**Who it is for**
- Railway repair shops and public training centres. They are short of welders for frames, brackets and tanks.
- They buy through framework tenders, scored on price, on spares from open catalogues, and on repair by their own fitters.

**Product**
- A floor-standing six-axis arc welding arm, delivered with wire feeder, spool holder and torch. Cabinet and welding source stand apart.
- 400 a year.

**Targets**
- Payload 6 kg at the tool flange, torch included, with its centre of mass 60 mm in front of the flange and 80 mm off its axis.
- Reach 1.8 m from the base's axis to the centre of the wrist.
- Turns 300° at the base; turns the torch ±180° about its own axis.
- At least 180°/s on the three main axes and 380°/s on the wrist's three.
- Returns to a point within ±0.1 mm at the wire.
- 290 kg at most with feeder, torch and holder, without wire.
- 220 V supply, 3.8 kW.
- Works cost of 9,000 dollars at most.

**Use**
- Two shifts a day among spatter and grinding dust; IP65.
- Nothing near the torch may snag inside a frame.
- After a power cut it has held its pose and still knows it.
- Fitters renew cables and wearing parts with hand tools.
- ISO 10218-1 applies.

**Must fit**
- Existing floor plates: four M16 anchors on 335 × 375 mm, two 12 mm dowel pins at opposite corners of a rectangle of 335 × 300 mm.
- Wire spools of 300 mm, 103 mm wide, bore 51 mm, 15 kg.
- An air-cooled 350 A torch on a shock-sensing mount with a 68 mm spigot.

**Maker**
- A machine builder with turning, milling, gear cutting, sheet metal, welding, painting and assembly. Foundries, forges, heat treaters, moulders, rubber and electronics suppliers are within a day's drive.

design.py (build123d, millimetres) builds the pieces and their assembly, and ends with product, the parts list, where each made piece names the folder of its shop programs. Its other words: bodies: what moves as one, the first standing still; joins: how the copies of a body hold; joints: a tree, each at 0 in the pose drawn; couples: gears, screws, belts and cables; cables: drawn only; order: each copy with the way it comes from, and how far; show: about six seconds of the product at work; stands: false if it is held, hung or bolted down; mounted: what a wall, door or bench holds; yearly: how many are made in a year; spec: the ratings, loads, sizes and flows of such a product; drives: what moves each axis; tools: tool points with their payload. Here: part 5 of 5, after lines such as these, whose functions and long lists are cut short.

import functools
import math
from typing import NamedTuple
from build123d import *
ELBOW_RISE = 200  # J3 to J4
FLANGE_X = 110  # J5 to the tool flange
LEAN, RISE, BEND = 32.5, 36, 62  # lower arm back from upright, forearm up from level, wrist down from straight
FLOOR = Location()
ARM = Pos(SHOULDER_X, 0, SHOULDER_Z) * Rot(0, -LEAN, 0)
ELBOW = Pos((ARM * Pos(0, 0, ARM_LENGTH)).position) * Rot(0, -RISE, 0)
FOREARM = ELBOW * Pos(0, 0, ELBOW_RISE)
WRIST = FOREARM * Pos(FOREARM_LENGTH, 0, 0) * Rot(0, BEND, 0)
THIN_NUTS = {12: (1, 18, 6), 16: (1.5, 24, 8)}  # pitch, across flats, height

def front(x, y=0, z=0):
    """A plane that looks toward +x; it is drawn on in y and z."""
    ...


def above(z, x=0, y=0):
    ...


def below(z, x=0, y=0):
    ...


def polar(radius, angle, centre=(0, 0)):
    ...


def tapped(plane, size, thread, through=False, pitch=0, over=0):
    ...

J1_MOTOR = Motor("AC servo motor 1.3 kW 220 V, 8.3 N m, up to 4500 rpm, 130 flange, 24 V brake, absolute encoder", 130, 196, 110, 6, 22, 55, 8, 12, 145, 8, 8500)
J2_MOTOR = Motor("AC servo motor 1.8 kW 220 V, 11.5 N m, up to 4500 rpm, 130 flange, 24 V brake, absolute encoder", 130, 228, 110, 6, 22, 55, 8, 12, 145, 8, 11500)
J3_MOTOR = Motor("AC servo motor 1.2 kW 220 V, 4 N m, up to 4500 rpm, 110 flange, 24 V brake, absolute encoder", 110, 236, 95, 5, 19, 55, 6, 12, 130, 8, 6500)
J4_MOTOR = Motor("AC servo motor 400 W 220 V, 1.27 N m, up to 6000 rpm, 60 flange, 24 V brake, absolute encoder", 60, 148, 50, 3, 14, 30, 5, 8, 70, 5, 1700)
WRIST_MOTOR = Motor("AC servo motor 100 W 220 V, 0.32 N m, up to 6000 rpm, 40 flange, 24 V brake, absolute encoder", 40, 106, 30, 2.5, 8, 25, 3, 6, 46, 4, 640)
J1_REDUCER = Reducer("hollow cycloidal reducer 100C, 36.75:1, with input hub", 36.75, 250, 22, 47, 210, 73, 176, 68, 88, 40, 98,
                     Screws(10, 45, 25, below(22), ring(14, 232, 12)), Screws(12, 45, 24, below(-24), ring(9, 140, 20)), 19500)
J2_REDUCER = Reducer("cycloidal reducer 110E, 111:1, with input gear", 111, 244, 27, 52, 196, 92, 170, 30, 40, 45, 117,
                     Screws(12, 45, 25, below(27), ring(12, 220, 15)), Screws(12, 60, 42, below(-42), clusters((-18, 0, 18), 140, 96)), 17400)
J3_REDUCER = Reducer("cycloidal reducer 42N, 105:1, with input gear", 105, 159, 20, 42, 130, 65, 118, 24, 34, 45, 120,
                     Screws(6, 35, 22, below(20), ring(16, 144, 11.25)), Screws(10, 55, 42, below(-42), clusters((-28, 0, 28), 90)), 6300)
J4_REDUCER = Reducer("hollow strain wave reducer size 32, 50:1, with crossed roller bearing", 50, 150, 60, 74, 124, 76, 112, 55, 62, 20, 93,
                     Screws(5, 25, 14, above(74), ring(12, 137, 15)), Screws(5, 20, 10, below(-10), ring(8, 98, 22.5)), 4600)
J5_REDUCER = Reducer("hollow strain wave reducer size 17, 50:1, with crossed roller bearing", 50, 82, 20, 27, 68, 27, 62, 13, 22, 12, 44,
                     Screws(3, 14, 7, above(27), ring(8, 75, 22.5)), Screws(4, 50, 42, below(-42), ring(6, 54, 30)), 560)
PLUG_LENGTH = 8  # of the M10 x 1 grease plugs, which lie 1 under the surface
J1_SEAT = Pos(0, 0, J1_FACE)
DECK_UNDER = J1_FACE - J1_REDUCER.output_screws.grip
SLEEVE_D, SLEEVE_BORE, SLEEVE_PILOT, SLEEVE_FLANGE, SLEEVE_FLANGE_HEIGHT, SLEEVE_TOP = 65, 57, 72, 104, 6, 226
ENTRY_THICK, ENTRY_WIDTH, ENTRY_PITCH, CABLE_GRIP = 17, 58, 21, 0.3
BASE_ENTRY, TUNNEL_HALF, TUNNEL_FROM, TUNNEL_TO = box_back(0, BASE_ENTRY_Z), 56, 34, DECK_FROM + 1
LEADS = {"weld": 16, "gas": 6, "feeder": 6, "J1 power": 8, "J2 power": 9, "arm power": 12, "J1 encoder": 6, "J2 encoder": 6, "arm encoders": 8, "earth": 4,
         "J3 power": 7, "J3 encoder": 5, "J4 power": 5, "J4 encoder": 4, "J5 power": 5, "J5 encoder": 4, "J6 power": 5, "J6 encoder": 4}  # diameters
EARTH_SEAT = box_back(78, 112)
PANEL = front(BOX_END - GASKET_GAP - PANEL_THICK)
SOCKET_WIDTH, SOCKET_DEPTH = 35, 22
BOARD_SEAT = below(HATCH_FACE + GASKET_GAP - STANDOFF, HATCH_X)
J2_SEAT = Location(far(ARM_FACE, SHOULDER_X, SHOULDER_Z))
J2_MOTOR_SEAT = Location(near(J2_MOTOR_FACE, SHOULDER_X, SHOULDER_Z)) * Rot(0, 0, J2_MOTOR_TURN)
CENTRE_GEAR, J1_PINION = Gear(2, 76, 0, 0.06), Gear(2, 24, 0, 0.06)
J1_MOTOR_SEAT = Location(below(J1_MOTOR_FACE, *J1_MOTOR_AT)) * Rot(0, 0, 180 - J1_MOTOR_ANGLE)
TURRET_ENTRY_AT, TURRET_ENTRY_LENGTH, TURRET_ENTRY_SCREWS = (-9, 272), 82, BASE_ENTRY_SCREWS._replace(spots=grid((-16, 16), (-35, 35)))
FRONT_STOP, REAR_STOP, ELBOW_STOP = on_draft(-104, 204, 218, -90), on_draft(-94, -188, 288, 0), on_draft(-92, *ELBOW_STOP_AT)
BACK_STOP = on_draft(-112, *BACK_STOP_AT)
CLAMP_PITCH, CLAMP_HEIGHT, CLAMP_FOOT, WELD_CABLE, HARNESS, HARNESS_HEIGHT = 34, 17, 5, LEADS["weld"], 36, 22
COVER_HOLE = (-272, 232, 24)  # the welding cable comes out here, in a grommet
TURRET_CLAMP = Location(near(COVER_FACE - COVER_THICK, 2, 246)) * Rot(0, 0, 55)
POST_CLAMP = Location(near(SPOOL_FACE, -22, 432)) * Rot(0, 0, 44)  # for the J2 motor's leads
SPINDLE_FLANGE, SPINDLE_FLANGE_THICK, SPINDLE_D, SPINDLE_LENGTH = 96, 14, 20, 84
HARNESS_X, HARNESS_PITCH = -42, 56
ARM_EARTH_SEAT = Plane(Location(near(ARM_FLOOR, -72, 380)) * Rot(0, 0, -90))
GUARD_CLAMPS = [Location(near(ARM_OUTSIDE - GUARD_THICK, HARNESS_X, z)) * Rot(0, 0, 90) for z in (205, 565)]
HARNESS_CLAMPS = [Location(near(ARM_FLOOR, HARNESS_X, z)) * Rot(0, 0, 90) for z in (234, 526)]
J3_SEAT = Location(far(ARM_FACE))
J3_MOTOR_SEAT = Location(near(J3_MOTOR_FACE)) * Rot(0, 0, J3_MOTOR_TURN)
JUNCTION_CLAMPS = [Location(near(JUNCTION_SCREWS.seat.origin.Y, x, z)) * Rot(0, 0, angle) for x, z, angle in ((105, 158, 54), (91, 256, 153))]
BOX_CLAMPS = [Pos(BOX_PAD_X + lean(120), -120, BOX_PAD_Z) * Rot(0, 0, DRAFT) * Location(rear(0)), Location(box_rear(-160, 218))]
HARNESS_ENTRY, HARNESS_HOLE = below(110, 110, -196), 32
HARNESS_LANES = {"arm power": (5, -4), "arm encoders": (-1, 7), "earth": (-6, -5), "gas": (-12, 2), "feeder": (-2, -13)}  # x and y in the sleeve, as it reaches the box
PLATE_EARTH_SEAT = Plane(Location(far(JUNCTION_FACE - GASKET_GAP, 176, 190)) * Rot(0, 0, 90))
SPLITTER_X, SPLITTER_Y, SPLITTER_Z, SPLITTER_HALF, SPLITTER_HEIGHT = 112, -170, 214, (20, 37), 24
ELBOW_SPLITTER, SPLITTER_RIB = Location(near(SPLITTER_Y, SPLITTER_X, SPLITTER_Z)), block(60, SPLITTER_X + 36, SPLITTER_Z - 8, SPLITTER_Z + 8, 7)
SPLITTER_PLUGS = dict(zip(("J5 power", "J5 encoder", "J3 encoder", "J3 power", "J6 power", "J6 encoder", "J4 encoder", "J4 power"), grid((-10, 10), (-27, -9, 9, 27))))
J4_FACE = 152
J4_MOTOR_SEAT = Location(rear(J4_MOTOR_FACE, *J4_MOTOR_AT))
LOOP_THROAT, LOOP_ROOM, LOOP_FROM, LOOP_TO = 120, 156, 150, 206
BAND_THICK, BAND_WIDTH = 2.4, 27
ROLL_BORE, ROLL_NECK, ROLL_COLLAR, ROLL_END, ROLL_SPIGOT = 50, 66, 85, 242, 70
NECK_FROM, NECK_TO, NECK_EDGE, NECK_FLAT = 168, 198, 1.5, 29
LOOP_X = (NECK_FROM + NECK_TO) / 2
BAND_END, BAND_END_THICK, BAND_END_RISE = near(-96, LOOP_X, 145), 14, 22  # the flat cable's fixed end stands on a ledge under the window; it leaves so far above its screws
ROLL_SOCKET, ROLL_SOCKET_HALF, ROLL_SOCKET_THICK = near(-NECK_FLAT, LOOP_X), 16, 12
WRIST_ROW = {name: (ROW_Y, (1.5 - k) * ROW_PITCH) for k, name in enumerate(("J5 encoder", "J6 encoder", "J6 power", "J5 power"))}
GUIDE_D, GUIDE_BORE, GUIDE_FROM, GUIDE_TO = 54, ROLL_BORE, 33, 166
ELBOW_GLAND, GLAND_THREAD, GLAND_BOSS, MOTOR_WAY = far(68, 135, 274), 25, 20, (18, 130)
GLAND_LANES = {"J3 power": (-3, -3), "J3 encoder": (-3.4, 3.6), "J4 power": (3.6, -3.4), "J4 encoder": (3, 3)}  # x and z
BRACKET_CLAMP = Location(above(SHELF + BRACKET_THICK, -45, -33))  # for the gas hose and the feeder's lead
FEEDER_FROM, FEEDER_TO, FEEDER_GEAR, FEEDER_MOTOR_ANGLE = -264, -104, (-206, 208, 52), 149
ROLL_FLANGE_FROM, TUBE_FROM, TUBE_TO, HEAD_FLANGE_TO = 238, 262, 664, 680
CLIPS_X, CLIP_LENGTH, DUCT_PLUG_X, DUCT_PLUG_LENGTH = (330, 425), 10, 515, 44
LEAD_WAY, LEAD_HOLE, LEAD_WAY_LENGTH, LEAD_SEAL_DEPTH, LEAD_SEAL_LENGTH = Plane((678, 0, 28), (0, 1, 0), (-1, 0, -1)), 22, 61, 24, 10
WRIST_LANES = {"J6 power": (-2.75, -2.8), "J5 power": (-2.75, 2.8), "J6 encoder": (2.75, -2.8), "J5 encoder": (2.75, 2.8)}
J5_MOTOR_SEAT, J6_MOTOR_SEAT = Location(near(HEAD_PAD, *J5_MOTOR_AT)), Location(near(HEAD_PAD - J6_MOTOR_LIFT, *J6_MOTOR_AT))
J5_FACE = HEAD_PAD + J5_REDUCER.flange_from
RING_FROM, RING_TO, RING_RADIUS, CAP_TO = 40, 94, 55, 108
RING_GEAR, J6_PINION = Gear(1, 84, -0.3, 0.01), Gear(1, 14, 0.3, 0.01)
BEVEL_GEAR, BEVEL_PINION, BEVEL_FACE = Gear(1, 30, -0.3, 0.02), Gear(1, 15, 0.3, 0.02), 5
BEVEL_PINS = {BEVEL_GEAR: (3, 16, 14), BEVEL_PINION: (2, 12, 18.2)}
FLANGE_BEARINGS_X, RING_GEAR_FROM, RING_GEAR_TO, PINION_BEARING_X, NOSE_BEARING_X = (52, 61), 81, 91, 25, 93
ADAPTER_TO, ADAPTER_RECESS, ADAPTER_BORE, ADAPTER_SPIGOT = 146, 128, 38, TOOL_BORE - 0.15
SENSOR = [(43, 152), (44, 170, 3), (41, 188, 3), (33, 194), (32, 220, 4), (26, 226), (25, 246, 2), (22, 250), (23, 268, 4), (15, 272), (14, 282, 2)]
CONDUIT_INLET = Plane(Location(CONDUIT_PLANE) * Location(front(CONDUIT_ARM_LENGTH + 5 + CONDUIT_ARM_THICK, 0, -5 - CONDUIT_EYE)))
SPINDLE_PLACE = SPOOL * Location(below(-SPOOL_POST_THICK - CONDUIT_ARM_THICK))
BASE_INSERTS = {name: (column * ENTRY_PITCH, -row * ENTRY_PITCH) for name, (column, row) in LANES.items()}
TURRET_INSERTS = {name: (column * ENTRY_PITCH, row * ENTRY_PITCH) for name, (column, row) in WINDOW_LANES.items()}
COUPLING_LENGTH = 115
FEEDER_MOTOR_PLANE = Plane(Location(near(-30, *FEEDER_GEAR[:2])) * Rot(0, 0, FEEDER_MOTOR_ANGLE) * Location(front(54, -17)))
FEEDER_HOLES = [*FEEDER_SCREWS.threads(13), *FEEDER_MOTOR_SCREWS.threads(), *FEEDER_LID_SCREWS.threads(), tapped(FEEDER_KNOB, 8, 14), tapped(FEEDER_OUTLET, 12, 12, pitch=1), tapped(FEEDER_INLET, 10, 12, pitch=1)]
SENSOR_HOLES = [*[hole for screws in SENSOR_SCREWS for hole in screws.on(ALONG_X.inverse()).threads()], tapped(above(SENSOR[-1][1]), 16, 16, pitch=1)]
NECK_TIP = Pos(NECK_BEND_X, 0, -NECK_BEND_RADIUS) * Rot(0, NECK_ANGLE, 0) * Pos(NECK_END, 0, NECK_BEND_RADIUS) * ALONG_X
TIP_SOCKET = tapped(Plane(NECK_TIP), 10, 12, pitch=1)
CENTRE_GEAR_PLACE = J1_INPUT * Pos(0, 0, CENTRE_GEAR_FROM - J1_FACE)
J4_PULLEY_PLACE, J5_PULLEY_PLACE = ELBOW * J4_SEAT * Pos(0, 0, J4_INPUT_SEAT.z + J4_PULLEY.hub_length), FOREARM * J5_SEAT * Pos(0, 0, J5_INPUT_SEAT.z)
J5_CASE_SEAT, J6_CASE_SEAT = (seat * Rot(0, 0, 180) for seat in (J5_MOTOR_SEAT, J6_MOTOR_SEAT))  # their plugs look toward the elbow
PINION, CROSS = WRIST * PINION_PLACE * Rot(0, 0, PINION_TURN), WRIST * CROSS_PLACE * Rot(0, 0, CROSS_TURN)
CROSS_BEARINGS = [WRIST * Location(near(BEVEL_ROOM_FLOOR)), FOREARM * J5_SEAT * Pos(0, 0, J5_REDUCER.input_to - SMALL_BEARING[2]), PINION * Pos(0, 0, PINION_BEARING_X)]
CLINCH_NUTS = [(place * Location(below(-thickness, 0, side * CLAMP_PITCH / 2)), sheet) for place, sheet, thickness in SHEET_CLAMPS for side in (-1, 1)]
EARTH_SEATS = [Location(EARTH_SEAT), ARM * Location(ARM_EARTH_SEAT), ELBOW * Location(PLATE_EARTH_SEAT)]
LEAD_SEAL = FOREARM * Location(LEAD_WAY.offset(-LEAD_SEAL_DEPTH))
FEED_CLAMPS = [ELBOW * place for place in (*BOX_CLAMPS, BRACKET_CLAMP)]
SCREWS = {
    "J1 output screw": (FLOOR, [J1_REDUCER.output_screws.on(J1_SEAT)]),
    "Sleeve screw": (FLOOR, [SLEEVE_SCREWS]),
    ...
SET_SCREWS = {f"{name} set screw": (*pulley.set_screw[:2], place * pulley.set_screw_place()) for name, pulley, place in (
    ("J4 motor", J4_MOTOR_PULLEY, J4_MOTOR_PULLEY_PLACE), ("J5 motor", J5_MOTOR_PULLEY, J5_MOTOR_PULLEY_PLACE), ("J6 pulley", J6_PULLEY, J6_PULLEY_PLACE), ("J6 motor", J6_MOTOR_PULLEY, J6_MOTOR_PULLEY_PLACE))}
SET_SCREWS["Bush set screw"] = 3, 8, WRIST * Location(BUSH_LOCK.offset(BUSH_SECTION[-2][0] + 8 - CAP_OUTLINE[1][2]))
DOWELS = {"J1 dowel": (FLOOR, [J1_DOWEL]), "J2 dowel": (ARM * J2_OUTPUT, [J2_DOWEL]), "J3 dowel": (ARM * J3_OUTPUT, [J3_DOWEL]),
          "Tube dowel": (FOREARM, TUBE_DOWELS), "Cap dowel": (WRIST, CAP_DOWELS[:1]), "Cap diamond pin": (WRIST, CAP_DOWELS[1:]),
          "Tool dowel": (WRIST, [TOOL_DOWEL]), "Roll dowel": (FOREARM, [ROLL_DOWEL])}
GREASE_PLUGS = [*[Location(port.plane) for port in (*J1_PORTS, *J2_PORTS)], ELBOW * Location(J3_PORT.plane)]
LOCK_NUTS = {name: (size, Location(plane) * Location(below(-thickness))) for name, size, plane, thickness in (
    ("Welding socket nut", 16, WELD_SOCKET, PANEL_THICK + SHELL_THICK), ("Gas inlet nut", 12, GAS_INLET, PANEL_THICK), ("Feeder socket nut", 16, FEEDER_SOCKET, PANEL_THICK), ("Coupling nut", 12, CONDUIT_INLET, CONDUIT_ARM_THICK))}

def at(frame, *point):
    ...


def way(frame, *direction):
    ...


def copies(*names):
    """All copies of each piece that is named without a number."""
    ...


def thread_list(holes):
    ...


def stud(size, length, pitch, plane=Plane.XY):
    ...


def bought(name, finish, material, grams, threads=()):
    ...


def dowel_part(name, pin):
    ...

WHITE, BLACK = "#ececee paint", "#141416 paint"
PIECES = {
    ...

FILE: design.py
    "Grease plug": bought("taper screw plug DIN 906 M10 x 1", "zinc steel", "steel", 4, stud(10, PLUG_LENGTH, 1)), "Spool knob": bought("spool retaining knob 70, M10", "black plastic", "PA6", 50, stud(10, 15, 1.5)),
    "Lid seal": bought("V-ring V-55A NBR", "black rubber", "rubber NBR", 6), "Harness grommet": bought("slit sealing insert for leads of 12, 8 and 4 in a hole of 32", "black rubber", "rubber NBR", 12),
    "Lead grommet": bought("slit sealing insert for two leads of 5 and two of 4 in a hole of 22", "black rubber", "rubber NBR", 5),
    "Insulating bush": bought("insulating collar bush M6", "black plastic", "phenolic laminate", 0.5), "Insulating washer": bought("insulating washer 6.2 x 18 x 2", "black plastic", "phenolic laminate", 0.6),
    **{name: {"bought": f"ISO4035 M{size}x{THIN_NUTS[size][0]}"} for name, (size, _) in LOCK_NUTS.items()},
    "Clinch nut": {"bought": "CLINCH M5"},
    "Feeder body": bought("four-roll wire drive with worm gear and gas valve", "#9a9ca6 paint", "aluminium", 2000, thread_list(FEEDER_HOLES)),
    "Feeder motor": bought("wire feed motor 24 V 80 W", "black paint", "steel", 1500), "Feeder gear lid": bought("lid of the wire drive's worm gear", "#3c3d42 paint", "steel", 120),
    "Feeder knob": bought("feed roll pressure knob M8", "black plastic", "PA6", 20, stud(8, 11, 1.25)), "Feeder outlet": bought("torch power pin adapter", "brass", "brass", 220, stud(12, 10, 1)),
    "Feeder inlet": bought("wire conduit inlet guide", "black plastic", "PA6", 30, stud(10, 10, 1)), "Bracket spacer": bought("spacer sleeve 8.4 x 20 x 26", "blackened steel", "steel", 52),
    "Shock sensor": bought("robot torch mount with shock sensor 24 V", "#26272b plastic", "aluminium", 1000, thread_list(SENSOR_HOLES)),
    "Sensor ring": bought("distance ring of the torch mount", "aluminium", "aluminium", 20),
    "Torch neck": bought("robot MIG torch neck 350 A, air-cooled", "black plastic", "copper", 350, thread_list([TIP_SOCKET]) + stud(16, 14, 1, front(SENSOR[-1][1]))),
    "Tip holder": bought("gas diffuser with contact tip 1.2", "brass", "brass", 70, stud(10, 10, 1) + stud(15, 18, 1, above(34))),
    "Gas nozzle": bought("gas nozzle 15", "nickel", "copper", 70, thread_list([tapped(below(16), 15, 18, pitch=1)])),
    **{name: {"bought": f"{p.standard} M{p.size}x{p.length}", "finish": WHITE if name in ("J2 output screw", "J3 output screw", "Tube screw", "Head screw") else "zinc steel" if name in ("Spool screw", "Feeder lid screw") else "blackened steel"}
       for name, (_, (p, *_)) in SCREWS.items()},
    **{name: {"bought": f"ISO4026 M{size}x{length}"} for name, (size, length, _) in SET_SCREWS.items()},
    **{name: dowel_part(name, pin) for name, (_, (pin, *_)) in DOWELS.items()},
    **{f"{name} pin": bought(f"coiled spring pin ISO 8750 {d} x {length}", "steel", "spring steel", 0.0046 * d * d * length)
       for name, (d, length, _) in (("Bevel gear", BEVEL_PINS[BEVEL_GEAR]), ("Bevel pinion", BEVEL_PINS[BEVEL_PINION]))},
}


def clinched(sheet):
    return [f"Clinch nut-{k + 1}" for k, (_, owner) in enumerate(CLINCH_NUTS) if owner == f"{sheet}-1"]


BODIES = {
    "base": ["Base"],
    "turret": ["Turret", "J1 reducer case", "J1 reducer O-ring", "J1 case screw", "Sleeve seal", "J1 motor", "J1 motor screw", "Motor O-ring-1", "Motor O-ring-2", "J2 reducer case", "J2 reducer O-ring",
               "J2 case screw", "J2 motor", "J2 motor screw", "Bumper-1", "Bumper-2", "Turret cover", "Turret cover screw", "Cable clamp-1", "Turret clamp screw", "Tie plate", "Tie plate screw",
               "Spool post", "Spool hub plate", "Conduit arm", "Spool spindle", "Conduit coupling", "Spool screw", "Spool post screw", "Cable clamp-6", "Post clamp screw", *clinched("Turret cover"),
               "Coupling nut", "Turret grommet", "Turret entry screw", "Cover grommet", *(f"Grease plug-{k + 1}" for k in range(4))],
    "spool": ["Spool hub", "Spool knob"],
    "J1 input": ["J1 reducer input", "Centre gear", "Centre gear screw"],
    "J1 rotor": ["J1 rotor", "J1 pinion", "End washer", "J1 end screw"],
    "J2 rotor": ["J2 rotor", "J2 reducer input", "J2 end screw"],
    "lower arm": ["Lower arm", "J2 reducer output", "J3 reducer output", "J2 output screw", "J3 output screw", "J2 dowel", "J3 dowel", "Arm O-ring", "Grease nipple", "Harness clamp", "Harness clamp screw",
                  "Harness guard", "Guard screw", "Cable clamp-2", "Cable clamp-3", "Guard clamp screw", *clinched("Harness guard"),
                  "J2 cluster plate", "J3 cluster plate", "Guard washer", "Earth lug-2", "Earth washer-2", "Arm earth screw"],
    "elbow": ["Elbow housing", "J3 reducer case", "J3 reducer O-ring", "J3 case screw", "J3 motor", "J3 motor O-ring", "J3 motor screw", "J4 reducer case", "J4 case screw", "J4 motor", "Nut plate",
              "J4 motor screw", "J4 belt", "Lid gasket", "Belt lid", "Belt lid screw", "Roll bearing outer", "Roll seal", "Cable gland", "Junction gasket", "Junction plate", "Junction screw", "Plug block",
              "Plug block screw", "Cable clamp-4", "Cable clamp-5", "Junction clamp screw", "Bumper-3", "Bumper-4", "Bracket spacer", "Feeder bracket", "Bracket screw", "Feeder body", "Feeder motor", "Feeder gear lid", "Feeder knob",
              "Feeder outlet", "Feeder inlet", "Feeder screw", "Feeder lid screw", "Feeder motor screw", *clinched("Junction plate"),
              "Grease plug-5", "Harness grommet", "Insulating bush", "Insulating washer", "Earth lug-3", "Earth washer-3", "Plate earth screw",
              "Band end", "Band end screw", "Cable clamp-7", "Cable clamp-8", "Cable clamp-9", "Feed clamp screw"],
    "J3 rotor": ["J3 rotor", "J3 reducer input", "J3 end screw"],
    "J4 input": ["J4 reducer input", "J4 pulley", "J4 pulley screw"],
    "J4 rotor": ["J4 rotor", "J4 motor pulley", "J4 motor set screw"],
    "forearm": ["Forearm tube", "J4 reducer output", "J4 output screw", "Roll shaft", "Guide tube", "Roll bearing inner", "Roll flange", "Roll flange screw", "Zero plate", "Zero plate screw", "Tube screw",
                "Tube dowel", "Tube cover", "Tube cover screw", "Forearm head", "Head screw", "Head gasket", "Head cover", "Head cover screw", "Motor plate", "Motor spacer", "J5 plate screw", "J6 plate screw", "Wrist motor",
                "J5 motor screw", "J6 motor screw", "J5 belt", "J6 belt", "J5 reducer case", "J5 case screw", "Roll dowel", "Lid seal", "Lead grommet", "Plug lid", "Plug lid screw",
                "Plug gasket", "Window gasket", "Window seal", "Window cover", "Window screw", "Roll socket", "Roll socket screw", "Cable duct", "Lead clip", "Forearm plug"],
    "J5 input": ["J5 reducer input", "J5 pulley", "J5 pulley screw", "Small bearing outer-2"],
    "J5 rotor": ["Wrist rotor-1", "J5 motor pulley", "J5 motor set screw"],
    "J6 rotor": ["Wrist rotor-2", "J6 motor pulley", "J6 motor set screw"],
    "wrist": ["Wrist housing", "J5 reducer output", "J5 output screw", "Small bearing outer-1", "Small bearing outer-3", "Nose bearing outer", "Flange bearing outer", "Wrist cap", "Wrist cap screw", "Cap dowel",
              "Cap diamond pin", "Flange seal", "Bevel gasket", "Bevel cap", "Bevel cap screw", "Outer clamp ring", "Outer clamp screw", "Small shim", "Nose shim", "Eccentric bush", "Bush set screw"],
    "cross shaft": ["Cross shaft", "Cross shaft key", "Bevel pinion", "Bevel pinion pin", "Small bearing inner-1", "Small bearing inner-2", "J6 pulley", "J6 pulley set screw"],
    "pinion shaft": ["Pinion shaft", "Bevel gear", "Bevel gear pin", "Small bearing inner-3", "Nose bearing inner"],
    "tool": ["Tool flange", "Flange bearing inner", "Inner clamp ring", "Inner clamp screw", "Tool dowel", "Torch adapter", "Insulating disc",
             "Tool screw", "Shock sensor", "Sensor ring", "Sensor screw", "Torch neck", "Tip holder", "Gas nozzle"],
}
# Seals and round dowels are drawn at their nominal sizes: their makers give them the oversize
PRESSED = [("Sleeve seal-1", "Turret-1"), ("Roll seal-1", "Elbow housing-1"), ("Flange seal-1", "Wrist cap-1"), ("Guide tube-1", "Roll shaft-1"),
           ("Roll bearing inner-1", "Roll shaft-1"), ("Small bearing inner-1", "Cross shaft-1"), ("Small bearing inner-2", "Cross shaft-1"), ("Small bearing inner-3", "Pinion shaft-1"),
           ("Nose bearing inner-1", "Pinion shaft-1"), *[(c, "Wrist housing-1") for c in copies("Cap dowel", "Cap diamond pin")],
           ("Tool dowel-1", "Tool flange-1"), ("J1 dowel-1", "Base-1"), ("J2 dowel-1", "Lower arm-1"), ("J3 dowel-1", "Lower arm-1"),
           ("Roll dowel-1", "Roll shaft-1"), ("Bevel gear pin-1", "Pinion shaft-1"), ("Bevel pinion pin-1", "Cross shaft-1"), ("Lid seal-1", "Guide tube-1"),
           ("Sleeve liner-1", "Cable sleeve-1"), ("Cover grommet-1", "Turret cover-1"), ("Harness grommet-1", "Elbow housing-1"), ("Lead grommet-1", "Forearm head-1"),
           *[(c, "Forearm tube-1") for c in copies("Tube dowel", "Window seal")], *[(nut, sheet) for nut, (_, sheet) in zip(copies("Clinch nut"), CLINCH_NUTS)]]


def hinge(name, on, moves, frame, axis, travel=None, posed=0):
    """Travel is counted from the robot's zero; the joint is drawn at "posed"."""
    return {"name": name, "type": "hinge", "on": on, "moves": moves, "at": at(frame, 0, 0, 0), "axis": way(frame, *axis), **({"range": [end - posed for end in travel]} if travel else {})}


ALONG, ACROSS, UP, BACK, INWARD, DOWN = (1, 0, 0), (0, 1, 0), (0, 0, 1), (-1, 0, 0), (0, -1, 0), (0, 0, -1)
JOINTS = [
    hinge("J1", "base", "turret", J1_SEAT, UP, (-170, 170)),
    hinge("J2", "turret", "lower arm", J2_SEAT, UP, (-100, 155), -LEAN),
    hinge("J3", "lower arm", "elbow", ELBOW * J3_SEAT, UP, (-145, 85), LEAN - RISE),
    hinge("J4", "elbow", "forearm", FOREARM * Pos(J4_FACE, 0, 0), ALONG, (-155, 155)),
    hinge("J5", "forearm", "wrist", WRIST * Pos(0, J5_FACE, 0), ACROSS, (-135, 135), BEND),
    hinge("J6", "wrist", "tool", WRIST * Pos(FLANGE_BEARINGS_X[1], 0, 0), ALONG, (-205, 205)),
    hinge("J1 input", "turret", "J1 input", CENTRE_GEAR_PLACE, UP),
    hinge("J1 rotor", "turret", "J1 rotor", J1_MOTOR_SEAT, DOWN),
    hinge("J2 rotor", "turret", "J2 rotor", J2_MOTOR_SEAT, DOWN),
    hinge("J3 rotor", "elbow", "J3 rotor", ELBOW * J3_MOTOR_SEAT, DOWN),
    hinge("J4 input", "elbow", "J4 input", J4_PULLEY_PLACE, DOWN),
    hinge("J4 rotor", "elbow", "J4 rotor", ELBOW * J4_MOTOR_SEAT, DOWN),
    hinge("J5 input", "forearm", "J5 input", J5_PULLEY_PLACE, DOWN),
    hinge("J5 rotor", "forearm", "J5 rotor", FOREARM * J5_MOTOR_SEAT, DOWN),
    hinge("pinion shaft", "wrist", "pinion shaft", PINION * Pos(0, 0, PINION_BEARING_X), UP),
    hinge("cross shaft", "wrist", "cross shaft", CROSS_BEARINGS[0], DOWN),
    hinge("J6 rotor", "forearm", "J6 rotor", FOREARM * J6_MOTOR_SEAT, DOWN),
    {**hinge("spool", "turret", "spool", SPINDLE_PLACE * Pos(0, 0, SPINDLE_LENGTH / 2), UP), "holds_by": ["Spool spindle-1", "Spool hub-1"]},
]


def through_reducer(axis, follower, sense, reducer):
    return {"follows": follower, "drive": axis, "ratio": sense * reducer.ratio, "between": [f"{axis} reducer input-1", f"{axis} reducer output-1"], "unit": True}


COUPLES = [
    through_reducer("J1", "J1 input", -1, J1_REDUCER),
    {"follows": "J1 rotor", "drive": "J1 input", "ratio": -CENTRE_GEAR.teeth / J1_PINION.teeth, "between": ["J1 pinion-1", "Centre gear-1"]},
    through_reducer("J2", "J2 rotor", 1, J2_REDUCER), through_reducer("J3", "J3 rotor", -1, J3_REDUCER), through_reducer("J4", "J4 input", -1, J4_REDUCER),
    {"follows": "J4 rotor", "drive": "J4 input", "between": ["J4 motor pulley-1", "J4 pulley-1"], "belt": "J4 belt-1"},
    through_reducer("J5", "J5 input", -1, J5_REDUCER),
    {"follows": "J5 rotor", "drive": "J5 input", "between": ["J5 motor pulley-1", "J5 pulley-1"], "belt": "J5 belt-1"},
    {"follows": "pinion shaft", "drive": "J6", "ratio": -RING_GEAR.teeth / J6_PINION.teeth, "between": ["Pinion shaft-1", "Tool flange-1"]},
    {"follows": "cross shaft", "drive": "pinion shaft", "ratio": BEVEL_GEAR.teeth / BEVEL_PINION.teeth, "between": ["Bevel pinion-1", "Bevel gear-1"]},
    # The belt rides on the forearm, so J5 turns J6 by a twelfth of its own angle as well, which the controller takes out
    {"follows": "J6 rotor", "drive": "cross shaft", "between": ["J6 motor pulley-1", "J6 pulley-1"], "belt": "J6 belt-1"},
]

# Motor torque x ratio x efficiency, or the gearing's rating where that is less (J2 and J4, and the peaks of J3, J5 and J6):
# J1 8.3 N m x 116 x 0.8, J2 11.5 x 111 x 0.85, J3 4 x 105 x 0.85, J4 1.27 x 83.3 x 0.7, J5 0.32 x 80 x 0.75, J6 0.32 x 43.2 x 0.85.
# The 130 motors peak at 2.5 times their torque and the others at 3. At full speed they turn at 4360, 3790, 3850, 5970, 5730 and 4540 rpm.
DRIVES = [
    {"joint": "J1", "by": ["J1 motor-1", "J1 rotor-1"], "rated": 770, "peak": 1920, "speed": 225, "brake": True},
    {"joint": "J2", "by": ["J2 motor-1", "J2 rotor-1"], "rated": 1075, "peak": 2690, "speed": 205, "brake": True},
    {"joint": "J3", "by": ["J3 motor-1", "J3 rotor-1"], "rated": 355, "peak": 1020, "speed": 220, "brake": True},
    {"joint": "J4", "by": ["J4 motor-1", "J4 rotor-1"], "rated": 53, "peak": 150, "speed": 430, "brake": True},
    {"joint": "J5", "by": ["Wrist motor-1", "Wrist rotor-1"], "rated": 19, "peak": 44, "speed": 430, "brake": True},
    {"joint": "J6", "by": ["Wrist motor-2", "Wrist rotor-2"], "rated": 11, "peak": 26, "speed": 630, "brake": True, "with": "J5"},
]


def put(frame, direction, travel, *names):
    return {"put": [n for name in names for n in ([name] if name.startswith("@") else copies(name))], "from": way(frame, *direction), "travel": travel}


def first(*names):
    return {"put": copies(*names)}


def wound(name):
    """An endless belt is laid over its pulleys while the motor is slid back"""
    return {"put": copies(name), "in_place": "wound"}


def tighten(name, sunk=0):
    """One step for each of the screws' patterns."""
    if name in SET_SCREWS:
        return [put(SET_SCREWS[name][2], UP, 30, name)]
    (frame, patterns), names = SCREWS[name], iter(copies(name))
    return [put(frame * Location(p.seat), UP, p.length + 2 + sunk, *(next(names) for _ in p.spots)) for p in patterns]


def group(name, frame, direction, travel, *steps):
    """It is built aside, and then put in."""
    return [{"group": name, "steps": list(steps)}, put(frame, direction, travel, f"@{name}")]


def earthing(k, name):
    return [*[put(EARTH_SEATS[k - 1], UP, 15, f"Earth {part}-{k}") for part in ("lug", "washer")], *tighten(name)]


def reducer_unit(axis):
    return [f"{axis} reducer {part}" for part in ("case", "output", "input")]


def wrist_drive(k, axis):
    return group(f"{axis} drive", FOREARM, INWARD, 150, first(f"Wrist motor-{k}", f"Wrist rotor-{k}"), put(FOREARM, INWARD, 30, f"Motor plate-{k}"), *tighten(f"{axis} motor screw"),
                 put(FOREARM, INWARD, 35, f"{axis} motor pulley"), *tighten(f"{axis} motor set screw"))


ORDER = [
    first("Base"), put(FLOOR, UP, 30, "J1 dowel", "J1 output O-ring"), put(FLOOR, BACK, 130, "Base grommet"), *tighten("Base entry screw"), *earthing(1, "Earth screw"), *tighten("Stop post"),
    *group("turret", FLOOR, UP, 120, first("Turret"), put(FLOOR, DOWN, 90, "Sleeve seal"), put(FLOOR, INWARD, 160, "Turret grommet"), *tighten("Turret entry screw"),
           *[put(GREASE_PLUGS[k], UP, 12, f"Grease plug-{k + 1}") for k in range(4)],
           *group("J1 gearing", FLOOR, DOWN, 90, first(*reducer_unit("J1")), put(FLOOR, UP, 70, "J1 reducer O-ring"), put(FLOOR, UP, 20, "Centre gear"), *tighten("Centre gear screw")),
           *tighten("J1 case screw")),
    *tighten("J1 output screw"), put(FLOOR, DOWN, 70, "Sleeve O-ring"), put(FLOOR, DOWN, 240, "Cable sleeve"), *tighten("Sleeve screw"), {"put": copies("Sleeve liner"), "path": [[0, 0, 40], [-60, 0, 0], [0, 0, 170]]},
    *group("J1 drive", FLOOR, UP, 260, first("J1 motor", "J1 rotor"), put(FLOOR, DOWN, 70, "Motor O-ring-1"), put(FLOOR, DOWN, 60, "J1 pinion"), put(FLOOR, DOWN, 10, "End washer"), *tighten("J1 end screw")),
    *tighten("J1 motor screw"),
    put(FLOOR, INWARD, 70, "J2 reducer O-ring"), put(FLOOR, INWARD, 130, *reducer_unit("J2")), *tighten("J2 case screw"),
    put(FLOOR, ACROSS, 20, "Motor O-ring-2"), put(FLOOR, ACROSS, 70, "J2 motor", "J2 rotor"), *tighten("J2 motor screw"), *tighten("J2 end screw"),
    put(Location(FRONT_STOP), UP, 20, "Bumper-1"), put(FLOOR, UP, 20, "Bumper-2"), put(FLOOR, UP, 10, "Tie plate"), *tighten("Tie plate screw"),
    *group("lower arm", FLOOR, INWARD, 30, first("Lower arm"), put(FLOOR, ACROSS, 20, "J2 dowel", "J3 dowel", "Arm O-ring"), put(FLOOR, INWARD, 80, "Harness clamp"), *tighten("Harness clamp screw"),
           *earthing(2, "Arm earth screw")),
    put(FLOOR, INWARD, 80, "J2 cluster plate"), *tighten("J2 output screw"),

    *group("elbow", FLOOR, ACROSS, 30, first("Elbow housing"), put(ELBOW, DOWN, 25, "Grease plug-5", "Harness grommet"),
           put(FLOOR, INWARD, 60, "J3 reducer O-ring"), put(FLOOR, INWARD, 130, *reducer_unit("J3")), *tighten("J3 case screw"),
           put(FLOOR, ACROSS, 20, "J3 motor O-ring"), put(FLOOR, ACROSS, 70, "J3 motor", "J3 rotor"), *tighten("J3 motor screw"), *tighten("J3 end screw"),
           *group("J4 drive", ELBOW, ALONG, 45, first("J4 motor", "J4 rotor"), put(ELBOW, BACK, 35, "J4 motor pulley"), *tighten("J4 motor set screw")),
           put(ELBOW, BACK, 30, "Nut plate"), *tighten("J4 motor screw"),
           *group("J4 gearing", ELBOW, BACK, 210, first(*reducer_unit("J4")), put(ELBOW, BACK, 30, "J4 pulley"), *tighten("J4 pulley screw"),
                  *group("roll shaft", ELBOW, ALONG, 130, first("Roll shaft"), put(ELBOW, BACK, 30, "Guide tube"), put(ELBOW, ALONG, 10, "Roll dowel")), *tighten("J4 output screw", 6),
                  put(FLOOR, INWARD, 30, "Roll socket"), *tighten("Roll socket screw")),
           *tighten("J4 case screw", 40), wound("J4 belt"), put(ELBOW, BACK, 20, "Lid gasket"), put(ELBOW, BACK, 20, "Belt lid"), *tighten("Belt lid screw"), put(ELBOW, BACK, 15, "Lid seal"),
           put(ELBOW, ALONG, 35, "Roll bearing outer", "Roll bearing inner"), put(ELBOW, ALONG, 25, "Roll seal"), put(FLOOR, ACROSS, 15, "Cable gland"), put(ELBOW * Location(ELBOW_STOP), UP, 15, "Bumper-3"),
           put(ELBOW * Location(BACK_STOP), UP, 15, "Bumper-4")),
    put(FLOOR, INWARD, 80, "J3 cluster plate"), *tighten("J3 output screw"), put(FLOOR, INWARD, 15, "Grease nipple"),
    put(ELBOW, ALONG, 15, "Roll flange"), *tighten("Roll flange screw"), put(FLOOR, INWARD, 10, "Zero plate"), *tighten("Zero plate screw"),
    put(ELBOW, ALONG, 20, "Cable duct"), put(ELBOW, ALONG, 380, "Lead clip-1"), put(ELBOW, ALONG, 280, "Lead clip-2"), put(ELBOW, ALONG, 190, "Forearm plug"),
    *group("forearm tube", ELBOW, ALONG, 450, first("Forearm tube"), put(ELBOW, BACK, 15, "Tube dowel-1"), put(ELBOW, ALONG, 15, "Tube dowel-2")), *tighten("Tube screw"),
    *group("head", ELBOW, ALONG, 45, first("Forearm head"), put(LEAD_SEAL, UP, 70, "Lead grommet"), put(FLOOR, INWARD, 50, *reducer_unit("J5")), *tighten("J5 case screw"),
           *group("wrist", FLOOR, ACROSS, 70, first("Wrist housing"), put(FLOOR, ACROSS, 55, "Small shim-1"), put(FLOOR, ACROSS, 55, "Small bearing outer-1", "Small bearing inner-1"),
                  *group("cross shaft", FLOOR, ACROSS, 115, first("Cross shaft"), put(FLOOR, ACROSS, 15, "Bevel pinion"), put(CROSS, ALONG, 15, "Bevel pinion pin")),
                  put(WRIST, ALONG, 80, "Small shim-2"),
                  *[put(WRIST, ALONG, 50, f"Flange bearing outer-{k}", f"Flange bearing inner-{k}") for k in (1, 2)], put(WRIST, ALONG, 35, "Outer clamp ring"), *tighten("Outer clamp screw"),
                  {"put": copies("Bevel gear"), "path": [[3 * v for v in way(WRIST, *ALONG)], [0, 45, 0]]},
                  *group("pinion shaft", WRIST, ALONG, 95, first("Pinion shaft"), put(WRIST, BACK, 30, "Small bearing outer-3", "Small bearing inner-3")), put(PINION, ALONG, 30, "Bevel gear pin"),
                  put(WRIST, ALONG, 60, "Tool flange"), {"put": copies("Inner clamp ring"), "path": [[0, 2.5, 0], [20 * v for v in way(WRIST, *BACK)], [0, 70, 0]]}, *tighten("Inner clamp screw"),
                  # The last bearing of each J6 shaft is pressed on by its inner ring, while an anvil backs the shaft in the open bevel room.
                  put(WRIST, ALONG, 25, "Nose bearing outer", "Nose bearing inner"), put(WRIST, ALONG, 10, "Cap dowel", "Cap diamond pin"),
                  *group("wrist cap", WRIST, ALONG, 25, first("Wrist cap"), put(WRIST, BACK, 20, "Eccentric bush"), put(WRIST, BACK, 10, "Nose shim"),
                         put(WRIST, ALONG, 15, "Flange seal")), *tighten("Wrist cap screw"), *tighten("Bush set screw")),
           *tighten("J5 output screw"), put(FLOOR, INWARD, 25, "Small bearing outer-2", "Small bearing inner-2"),
           put(FLOOR, ACROSS, 10, "Bevel gasket"), put(FLOOR, ACROSS, 10, "Bevel cap"), *tighten("Bevel cap screw"), put(FLOOR, INWARD, 35, "J5 pulley"), *tighten("J5 pulley screw", 5),
           put(CROSS, ALONG, 10, "Cross shaft key"), put(FLOOR, INWARD, 20, "J6 pulley"), *tighten("J6 pulley set screw"),
           *wrist_drive(1, "J5"), *tighten("J5 plate screw"), put(FLOOR, INWARD, 30, "Motor spacer"), *wrist_drive(2, "J6"), *tighten("J6 plate screw"), wound("J5 belt"), wound("J6 belt")),
    *tighten("Head screw"), put(FLOOR, INWARD, 30, "Head gasket"), put(FLOOR, INWARD, 30, "Head cover"), *tighten("Head cover screw"),
    put(FLOOR, ACROSS, 30, "Plug gasket"), put(FLOOR, ACROSS, 30, "Plug lid"), *tighten("Plug lid screw"), put(FLOOR, INWARD, 10, "Window gasket"), put(FLOOR, INWARD, 10, "Window cover"), *tighten("Window screw"),
    *[step for k in (1, 2) for step in group(f"tube cover {k}", FLOOR, INWARD, 35, first(f"Tube cover-{k}"), put(FLOOR, ACROSS, 10, f"Window seal-{k}"))], *tighten("Tube cover screw"),
    {"put": copies("Band end"), "path": [[0, -10, 0], [20 * v for v in way(ELBOW, *BACK)], [0, -125, 0]]}, *tighten("Band end screw"),
    put(FLOOR, INWARD, 60, "Plug block"), *tighten("Plug block screw"), put(FLOOR, INWARD, 10, "Junction gasket"),
    *group("junction plate", FLOOR, INWARD, 35, first("Junction plate"), put(FLOOR, ACROSS, 10, *clinched("Junction plate")), *earthing(3, "Plate earth screw")),
    *tighten("Junction screw"),
    *group("guard", FLOOR, INWARD, 10, first("Harness guard"), put(FLOOR, ACROSS, 10, *clinched("Harness guard"))), put(FLOOR, INWARD, 10, "Guard washer"), *tighten("Guard screw"),
    *group("turret cover", FLOOR, INWARD, 170, first("Turret cover"), put(FLOOR, ACROSS, 160, *clinched("Turret cover")), put(FLOOR, INWARD, 10, "Cover grommet")), *tighten("Turret cover screw"),
    put(FLOOR, INWARD, 10, *(f"Cable clamp-{k + 1}" for k in range(5))), *tighten("Turret clamp screw"), *tighten("Guard clamp screw"), *tighten("Junction clamp screw"),
    put(FLOOR, BACK, 10, "Connector gasket"),
    *group("connector plate", FLOOR, BACK, 50, first("Connector plate"), put(FLOOR, BACK, 10, "Socket shell-1"), put(FLOOR, ALONG, 10, "Socket shell-2"),
           put(FLOOR, BACK, 30, "Panel connector", "Power connector", "Welding socket", "Gas inlet", "Feeder socket"), *tighten("Connector screw"),
           *[put(FLOOR, ALONG, 20, f"{name} nut") for name in ("Welding socket", "Feeder socket", "Gas inlet")]),
    *tighten("Connector plate screw"), put(FLOOR, UP, 10, "Hatch gasket"),
    *group("hatch", FLOOR, UP, 40, first("Hatch lid"), put(FLOOR, DOWN, 10, "Standoff"), *tighten("Standoff screw"), put(FLOOR, DOWN, 10, "Battery board"), *tighten("Board screw")),
    *tighten("Hatch screw"),
    *group("spool holder", FLOOR, ACROSS, 20, first("Spool post"), put(FLOOR, INWARD, 10, "Spool hub plate"), put(FLOOR, ACROSS, 10, "Conduit arm"), put(FLOOR, ACROSS, 10, "Spool spindle", "Spool hub"),
           *tighten("Spool screw"), put(Location(CONDUIT_INLET), UP, 15, "Conduit coupling"), put(Location(CONDUIT_INLET), DOWN, 10, "Coupling nut"), put(FLOOR, ACROSS, 20, "Spool knob"),
           put(FLOOR, INWARD, 10, "Cable clamp-6"), *tighten("Post clamp screw")),
    *tighten("Spool post screw"),
    put(ELBOW, UP, 10, "Bracket spacer"),
    *group("feeder", ELBOW, UP, 20, first("Feeder body"), put(ELBOW * Location(FEEDER_MOTOR_PLANE), UP, 50, "Feeder motor"), *tighten("Feeder motor screw", 90), put(FLOOR, INWARD, 10, "Feeder gear lid"),
           *tighten("Feeder lid screw"), put(ELBOW, UP, 15, "Feeder knob"), put(ELBOW, ALONG, 15, "Feeder outlet"), put(ELBOW, BACK, 15, "Feeder inlet"),
           put(ELBOW, DOWN, 10, "Insulating washer"), put(ELBOW, DOWN, 10, "Feeder bracket"), put(ELBOW, DOWN, 10, "Insulating bush"), *tighten("Feeder screw")),
    *tighten("Bracket screw"), *[put(place, UP, 10, f"Cable clamp-{k + 7}") for k, place in enumerate(FEED_CLAMPS)], *tighten("Feed clamp screw"),
    put(WRIST, ALONG, 10, "Tool dowel"), put(WRIST, ALONG, 10, "Torch adapter"), *tighten("Tool screw", 7), put(WRIST, ALONG, 25, "Insulating disc"),
    *group("torch", WRIST, ALONG, 25, first("Shock sensor"), put(WRIST, BACK, 30, "Sensor ring"), put(WRIST, ALONG, 20, "Torch neck"), put(WRIST * NECK_TIP, UP, 15, "Tip holder"), put(WRIST * NECK_TIP, UP, 65, "Gas nozzle")),
    *tighten("Sensor screw"),
]

FRAMES = {"base": FLOOR, "turret": FLOOR, "lower arm": ARM, "elbow": ELBOW, "forearm": FOREARM, "wrist": WRIST, "tool": WRIST}
CABLE_BEND = 3  # the least radius, in diameters


def via(body, *points):
    """Points of a cable's way on one link: (x, y, z, and its direction there)."""
    return [[body, at(FRAMES[body], *p[:3]), way(FRAMES[body], *p[3:])] for p in points]


def on_axis(body, place, along=ALONG, height=0, shift=0):
    """A point of a cable's way in a clamp or at a plug."""
    return via(body, (*at(place * Pos(0, 0, height), *(shift * v for v in along)), *way(place, *along)))


def run(body, d, *corners):
    """A way on one link that goes straight from corner to corner, and round each at the least radius for that diameter."""
    corners, radius = [Vector(corner) for corner in corners], CABLE_BEND * d
    points = [(corners[0], corners[1] - corners[0])]
    for before, corner, after in zip(corners, corners[1:], corners[2:]):
        come, go = (corner - before).normalized(), (after - corner).normalized()
        half = math.radians(come.get_angle(go)) / 2
        middle = [(corner + (go - come).normalized() * radius * (1 / math.cos(half) - 1), come + go)] if half > 0.4 else []
        points += [(corner - come * radius * math.tan(half), come), *middle, (corner + go * radius * math.tan(half), go)]
    return via(body, *[(*place, *heading) for place, heading in [*points, (corners[-1], corners[-1] - corners[-2])]])


def beside(points, across, u, v):
    """A lead in an untwisted bundle: at the first point it lies u along "across" from the middle."""
    last, lead = Vector(points[0][2]), []
    side = Vector(across) * u + Vector(across).cross(last) * v
    for body, place, heading in points:
        ahead = Vector(heading)
        side, last = side - (last + ahead) * side.dot(ahead) / (1 + last.dot(ahead)), ahead
        lead.append([body, [round(n, 3) for n in Vector(place) + side], heading])
    return lead


def backward(points):
    return [[body, place, [-n for n in heading]] for body, place, heading in points[::-1]]


def cable(d, finish, *legs):
    return {"d": d, "finish": finish, "through": [point for points in legs for point in points]}


def plug_ends(seat, motor, k, straight):
    """A corner in front of a motor's plug, and the plug's mouth."""
    return [at(seat * Location(motor.plug(k)), 0, 0, out) for out in (straight, 0)]


SOCKET_BACK, FITTING_BACK = PANEL.origin.X + SOCKET_DEPTH, PANEL.origin.X + 14
# y and z where each cable leaves its socket; the x at which it has dropped into its bow under the deck, and that bow's height; x and y in the sleeve
J1_WAYS = {"weld": (-66, 45, -130, 14, -14, -5), "gas": (-22, 45, -170, 46, -11, -19), "feeder": (14, 45, -170, 37, -3, -21),
           "J2 power": (58, 78, -130, 41, -4, 16), "arm power": (66, 60, -170, 18, 4, -7), "arm encoders": (-72, 88, -110, 26, 6, -19),
           "J1 encoder": (-56, 116, -130, 50, 20, 6), "J2 encoder": (-62, 102, -100, 33, 7, 17), "J1 power": (72, 100, -110, 10, 18, -8)}


def through_j1(name, *corners):
    """From its socket through the base's frame, in a slack bow under the deck, up the sleeve, and on round those corners in the turret."""
    d, (start_y, start_z, drop, low, x, y) = LEADS[name], J1_WAYS[name]
    start, lead = FITTING_BACK if name in ("gas", "feeder") else SOCKET_BACK, 1.1 * d + 9
    lane = [at(Location(BASE_ENTRY), *BASE_INSERTS[name], out) for out in (ENTRY_THICK + lead, -lead)]
    bow = [(start, start_y, start_z), (start + lead, start_y, start_z), *lane, (drop, lane[1][1], low), (x, y, low), (x, y, DECK_UNDER + 10)]
    return run("base", d, *bow) + run("turret", d, (x, y, SLEEVE_TOP - 10), *corners)


def in_window(name, y):
    """A corner on that cable's lane through the turret's frame."""
    (x, z), (u, v) = TURRET_ENTRY_AT, TURRET_INSERTS[name]
    return x + u, y, z + v


# The harness bows out from the shoulder's hub, so that it keeps slack where J2 draws it straight
HARNESS_WAY = [*via("turret", (42, -166, 306, 0.6, -0.2, 0.55)),
               *via("lower arm", (-113, -238, -75, 0.9, -0.6, 0.45), (-40, -256, -20, 0.5, 0, 0.85), (-22, -222, 70, -0.1, 0.9, 1), (-38, -154, 160, -0.15, 0.4, 1)),
               *[point for place in HARNESS_CLAMPS for point in on_axis("lower arm", place, height=HARNESS_HEIGHT)], *via("lower arm", (HARNESS_X, -150, 615, 0, -0.25, 1), (-28, -190, 715, 0.4, -0.25, 1)),
               *via("elbow", (52, -200, 14, 0.85, 0, 0.5), (*tuple(HARNESS_ENTRY.origin)[:2], 80, *UP))]


def in_harness(name):
    return backward(beside(backward(HARNESS_WAY), way(ELBOW, *ALONG), *HARNESS_LANES[name]))


def harness_end(name, z):
    """A corner on that lead's lane, above the harness's end."""
    (x, y, _), (u, v) = HARNESS_ENTRY.origin, HARNESS_LANES[name]
    return x + u, y + v, z


def into_block(name, u):
    """From the harness through the grommet, to the lower end of the plug block."""
    socket = [at(ELBOW_SPLITTER, u, -SPLITTER_HALF[1] - out, 11) for out in (14, 0)]
    return run("elbow", LEADS[name], harness_end(name, 100), harness_end(name, 130), *socket)


def block_plug(name, out):
    return at(ELBOW_SPLITTER, *SPLITTER_PLUGS[name], SPLITTER_HEIGHT + out)


def from_block(name, x, z, *corners):
    """From its plug over the block, down beside it at x and z, and on round those corners."""
    top = block_plug(name, CABLE_BEND * LEADS[name] + 1)
    return run("elbow", LEADS[name], block_plug(name, 0), top, (x, top[1], z), *corners)


def elbow_lead(name, seat, motor, k, out, *beside_block):
    """From the plug block over the J4 reducer, through the gland, to its motor."""
    x, y, z = ELBOW_GLAND.origin + (GLAND_LANES[name][0], 0, GLAND_LANES[name][1])
    down = beside_block[0], -160, beside_block[1]
    return cable(LEADS[name], "black rubber", from_block(name, *beside_block, down, (x, y - MOTOR_WAY[1] - 20, z), (x, y + out, z), *plug_ends(seat, motor, k, 36)))


def round_j4(body, radius, x, *angles):
    """Points on a circle round J4; a falling angle runs clockwise."""
    turn, rise = math.copysign(90, angles[-1] - angles[0]), ELBOW_RISE * (body == "elbow")
    return via(body, *[(x, *polar(radius, a, (0, rise)), 0, *polar(1, a + turn)) for a in angles])


# The flat cable lies on its track, turns back in a U of 8.9 times its thickness, and lies on the roll shaft's neck.
# J4's range rolls the U 48 degrees each way, and leaves 20 to 235 degrees of the cable on the neck.
LOOP_OUTER, LOOP_INNER, LOOP_BEND = (LOOP_ROOM - BAND_THICK) / 2, (ROLL_NECK + BAND_THICK) / 2, 335
LOOP_MIDDLE = polar((LOOP_OUTER + LOOP_INNER) / 2, LOOP_BEND)
BAND_WAY = [*via("elbow", (*at(Location(BAND_END), 0, BAND_END_RISE, 0), *ACROSS), (LOOP_X, -76, 165, 0, 1, -0.4)),
            *round_j4("elbow", LOOP_OUTER, LOOP_X, 218, 240, 262, 284), *round_j4("forearm", LOOP_OUTER, LOOP_X, 310, LOOP_BEND),
            *via("forearm", *[(LOOP_X, *polar((LOOP_OUTER - LOOP_INNER) / 2, LOOP_BEND + a, LOOP_MIDDLE), 0, *polar(1, LOOP_BEND + a + 90)) for a in (45, 90, 135)]),
            *round_j4("forearm", LOOP_INNER, LOOP_X, LOOP_BEND, 303, 271, 239, 180 + math.degrees(math.asin(ROLL_SOCKET_HALF / LOOP_INNER)))]


def wrist_leads(name, seat, k, beside_block, *corners):
    """One lead's three lengths: from the plug block to the flat cable's end, from the roll shaft's socket along the duct to its plug, and from there to the motor."""
    d, (y, z), lane = LEADS[name], WRIST_ROW[name], WRIST_LANES[name]
    end = [at(Location(BAND_END), z, BAND_END_RISE, BAND_END_THICK + out) for out in (30, 0)]
    hole = [at(Location(LEAD_WAY), *lane, -depth) for depth in (6.2 if lane[1] > 0 else 8.2, LEAD_WAY_LENGTH - 8)]
    start, foot = DUCT_PLUG_X + DUCT_PLUG_LENGTH, Vector(hole[0]) - (16, 0, 0)
    angle, radius = (math.degrees(math.atan2(z, y)) % 360 + 90 - 2 * lane[0] - lane[1]) / 2, foot.Z + 1
    rise = via("forearm", (start, y, z, *ALONG), ((start + foot.X) / 2, *polar(radius, angle), 1.3, *polar(1, angle - 90)))
    return [cable(d, "black rubber", from_block(name, *beside_block, *end)),
            cable(d, "black rubber", via("forearm", *[(x, y, z, *ALONG) for x in (NECK_TO, TUBE_FROM, *CLIPS_X, DUCT_PLUG_X)])),
            cable(d, "black rubber", rise, run("forearm", d, foot, *hole, *corners, *plug_ends(seat, WRIST_MOTOR, k, 17)))]


def j2_lead(name, k, lane, *corners):
    """Out of the well, through the spool post's holder, and on under the J2 motor to its plug."""
    held, ends = [at(POST_CLAMP, x, lane, CLAMP_HEIGHT) for x in (-34, 60 - 22 * k)], plug_ends(J2_MOTOR_SEAT, J2_MOTOR, k, 40 + 16 * k)
    return cable(LEADS[name], "black rubber", through_j1(name, *corners, *held, Vector(ends[0]) - (70, 0, 0), *ends))


def to_lug(k, out):
    """A corner in front of an earth lug's barrel, and the barrel's mouth."""
    return [at((Location(EARTH_SEAT), Location(ARM_EARTH_SEAT), Location(PLATE_EARTH_SEAT))[k], -18 - x, 0, 2.5) for x in (out, 0)]


def in_clamps(body, places):
    return [point for place in places for shift in (-16, 16) for point in on_axis(body, place, height=CLAMP_HEIGHT, shift=shift)]


HOLE_X, HOLE_Z, _ = COVER_HOLE
WELD_WAY = [*through_j1("weld", in_window("weld", -5), in_window("weld", -135), (-105, -138, 218), (-190, -138, 218), (HOLE_X, -138, HOLE_Z), (HOLE_X, -256, HOLE_Z), (-200, -242, 222))[:-1],
            *via("turret", (-72, -219, 206, *ALONG)), *in_clamps("turret", [TURRET_CLAMP]),
            *via("lower arm", (-152, -284, -128, 0.85, -0.55, 0.3), (-48, -322, -52, 0.5, 0, 0.85), (-26, -268, 90, -0.1, 0.7, 1)), *in_clamps("lower arm", GUARD_CLAMPS),
            *via("lower arm", (-58, -230, 665, -0.15, -0.5, 1), (-44, -272, 755, 0.6, -0.15, 0.8)),
            *run("elbow", WELD_CABLE, *[at(place, x, 0, CLAMP_HEIGHT) for place, x in ((JUNCTION_CLAMPS[0], -16), (JUNCTION_CLAMPS[0], 82), (JUNCTION_CLAMPS[1], 86), (BOX_CLAMPS[0], -32), (BOX_CLAMPS[0], 70))],
                 (20, -49, 316))[:-1],
            *via("elbow", (2, -48, 342, -1, 0.05, 0.8), (-31, -46, 353, -1, 0.06, 0), (-90, -41, 339, -1, 0.06, -0.5), (-140, -37, 296, -0.7, 0.06, -1), (-160, -34, 238, -0.1, 0, -1))]


def to_feeder(name, lane, *corners):
    """From the harness's end under the junction box, up its rear wall, across through its holder, and back through the bracket's."""
    rise, leave = (at(BOX_CLAMPS[1], x, lane, CLAMP_HEIGHT) for x in (-42 + lane, 36))
    held = [at(BRACKET_CLAMP, x, lane, CLAMP_HEIGHT) for x in (36, -30)]
    return run("elbow", LEADS[name], harness_end(name, 80), harness_end(name, 101), (rise[0] - 2, rise[1], 101), rise, leave, (26 + lane, -48 + lane, leave[2] + 8), *held, *corners)


# Supply rails, all from the controller's cabinet through the two panel connectors:
#   motor power, 220 V three-phase from one servo drive for each axis, which limits the current behind the cabinet's fuses:
#     on the 16B connector's 40 A contacts J1 11 A (27 peak), J2 13 A (33) and J3 5 A (15); on its 10 A contacts J4 2.8 A (8.4), J5 and J6 1.1 A (3.3)
#     J3 to J6 share the arm's power cable up to the elbow's plug block, whose plugs bear 25 A; J5 and J6 go on through the flat cable, the roll shaft's socket and the forearm's plug, which bear 4 A
#   protective earth, to the base's lug, as a core of each motor's cable to its case and the link that it is bolted to, and from the plug block to the lugs on the junction plate and the lower arm
#   brakes, 24 V from one output for each axis, through the 6B connector and on in the motors' power cables: J1 to J3 0.9 A, J4 0.3 A, J5 and J6 0.25 A
#   encoders, 5 V 0.15 A each with a serial line to the axis's drive, through the 6B connector and a cable for each motor; 3.6 V back-up from the battery board, behind diodes and 100 ohms
#   shock sensor, 24 V, a closed contact, through the torch cable and the feeder's lead to the cabinet's stop input; the stop circuit cuts the drives and drops the brakes
# From the welding source, each in a line of its own: welding current 350 A on 70 mm2, which returns from the work; shielding gas; feeder motor and gas valve 24 V 4 A.
# All that cross J1 are torsion cables for 360 degrees a metre each way, and are free for about 0.5 m between the two frames.
CABLES = [
    cable(LEADS["J1 power"], "black rubber", through_j1("J1 power", *plug_ends(J1_MOTOR_SEAT, J1_MOTOR, 0, 26))),  # with the brake's pair, like all power cables
    cable(LEADS["J1 encoder"], "black rubber", through_j1("J1 encoder", (20, 6, 382), *plug_ends(J1_MOTOR_SEAT, J1_MOTOR, 1, 22))),
    j2_lead("J2 power", 0, 3.2, (-4, 16, 262), (4, 84, 296), (-62, 128, 388)), j2_lead("J2 encoder", 1, -4.6, (7, 17, 256), (16, 96, 290), (-52, 130, 384)),
    cable(LEADS["arm power"], "black rubber", through_j1("arm power", in_window("arm power", -7), in_window("arm power", -122)), in_harness("arm power"), into_block("arm power", 7)),
    cable(LEADS["arm encoders"], "black rubber", through_j1("arm encoders", in_window("arm encoders", -19), in_window("arm encoders", -90)), in_harness("arm encoders"), into_block("arm encoders", -5)),
    cable(4, "red rubber", run("base", 4, at(Location(BOARD_SEAT), -23.5, 6, 9), (-319.5, -6, 128), (-319.5, 40, 128), (-270, 50, 128), (-272, -86, 128), (-304, -72, 123), (SOCKET_BACK, -72, 123))),  # encoder back-up; its loop lets the lid lift 200
    cable(LEADS["earth"], "#9db32c rubber", run("base", LEADS["earth"], (SOCKET_BACK, 60, 118), (-296, 60, 118), (-250, 36, 112), *to_lug(0, 22))),
    cable(LEADS["earth"], "#9db32c rubber", run("elbow", LEADS["earth"], *[at(ELBOW_SPLITTER, SPLITTER_HALF[0] + out, 16, 9) for out in (0, 20)],
                                                (164, -110, 246), (190, -110, 262), (190, -221, 262), *to_lug(2, 20))),  # its loop lets the plate lift 200
    cable(LEADS["earth"], "#9db32c rubber", backward(run("lower arm", LEADS["earth"], (-66, -148, 450), *to_lug(1, 20))), in_harness("earth")[6:], into_block("earth", -14)),
    cable(HARNESS, "#77767f fabric", via("turret", (14, -154, 282, 0.6, -0.3, 0.5)), HARNESS_WAY),  # the sleeve round the arm's two cables, its earth lead, the gas hose and the feeder's lead
    elbow_lead("J3 power", J3_MOTOR_SEAT, J3_MOTOR, 0, 60, 142, 262), elbow_lead("J3 encoder", J3_MOTOR_SEAT, J3_MOTOR, 1, 70, 85, 258),
    elbow_lead("J4 power", J4_MOTOR_SEAT, J4_MOTOR, 0, 130, 152, 246), elbow_lead("J4 encoder", J4_MOTOR_SEAT, J4_MOTOR, 1, 140, 176, 246),
    cable(BAND_THICK, "#c9cacd rubber", BAND_WAY),
    *wrist_leads("J5 power", J5_CASE_SEAT, 0, (150, 160), (730, -4, 72), (769, -23, 72)), *wrist_leads("J5 encoder", J5_CASE_SEAT, 1, (166, 221), (730, 3, 72), (769, -2, 72)),
    *wrist_leads("J6 power", J6_CASE_SEAT, 0, (158, 174), (719, -3, 138), (699, -33, 138)), *wrist_leads("J6 encoder", J6_CASE_SEAT, 1, (156, 188), (722, 10, 132), (699, -12, 132)),
    cable(WELD_CABLE, "black rubber", WELD_WAY),  # it bows out from the shoulder: 595 long between holders that J2 takes 531 apart
    cable(LEADS["gas"], "black rubber", through_j1("gas", (-11, -19, 240), in_window("gas", -26), in_window("gas", -130)), in_harness("gas"),
          to_feeder("gas", 3.5, (-135, -40, 150), (-135, -20, 165))),
    cable(LEADS["feeder"], "#c9cacd rubber", through_j1("feeder", (-3, -21, 240), in_window("feeder", -32), in_window("feeder", -114)), in_harness("feeder"),
          to_feeder("feeder", -3.5, (-104, -54, 166), (-152, -56, 250), (-262, -34, 320), (-294, -30, 322))),
    cable(26, "black rubber", via("elbow", (FEEDER_TO + 46, 0, ELBOW_RISE, *ALONG)),  # torch cable: current, gas, wire and the shock sensor's pair
          via("forearm", (GUIDE_FROM, 0, 0, *ALONG), (TUBE_FROM, 0, 0, *ALONG), (TUBE_TO, 0, 0, *ALONG), (790, 0, 4, 1, 0, 0.15), (900, 0, 28, 1, 0, 0.2), (1005, 0, 26, 1, 0, -0.3)),
          via("wrist", (RING_FROM, 0, 0, *ALONG)), via("tool", (ADAPTER_RECESS, 0, 0, *ALONG))),
    cable(8, "black rubber", on_axis("turret", Location(CONDUIT_INLET), UP, COUPLING_LENGTH),  # wire conduit, 2.2 m: J2 and J3 take its ends 1.8 m apart
          via("turret", (-590, 375, 815, -0.9, 1, 0.05), (-660, 455, 815, -0.8, 1, 0.05), (-1035, 725, 755, -1, -0.2, -0.35), (-1225, 600, 715, -0.75, -1, 0.05),
              (-1210, 230, 820, 0.6, -1, 0.4), (-960, 30, 950, 1, -0.35, 0.55)),
          via("elbow", (FEEDER_FROM - 140, 0, ELBOW_RISE, *ALONG))),
]

product = {
    "name": "Six-axis arc welding arm",
    "yearly": 400,
    "pieces": PIECES,
    "bodies": {body: copies(*names) for body, names in BODIES.items()},
    "joins": [*[[*pair, "press"] for pair in PRESSED], ["Cable duct-1", "Roll flange-1", "glue"], *[[f"Window seal-{k}", f"Tube cover-{k}", "glue"] for k in (1, 2)], *[[clip, "Cable duct-1", "clamp"] for clip in copies("Lead clip", "Forearm plug")]],
    "joints": JOINTS,
    "couples": COUPLES,
    "drives": DRIVES,
    "tools": [{"on": "Tool flange-1", "at": at(WRIST, FLANGE_X, 0, 0), "payload_kg": 6}],
    "cables": CABLES,
    "order": ORDER,
    "stands": False,
    "mounted": ["Base-1"],
    "show": [{"move": {"J1": -45, "J2": 40, "J3": 20, "J4": 30, "J5": -10, "J6": -110}, "seconds": 1.4},
             {"move": {"J1": -30, "J2": 62, "J3": 26, "J4": 20, "J5": -22, "J6": -110}, "seconds": 0.8},
             {"move": {"J1": 30, "J2": 62, "J3": 26, "J4": -20, "J5": -22, "J6": 110}, "seconds": 2.4, "steady": True},
             {"move": {"J1": 0, "J2": 0, "J3": 0, "J4": 0, "J5": 0, "J6": 0}, "seconds": 1.4}],
    # IP65 holds for the motors, the gear and belt rooms and the plug boxes; the torch cable's way is open.
    "spec": {"grams": 290000, "volts": 220, "watts": 3800, "ip": 65},
}
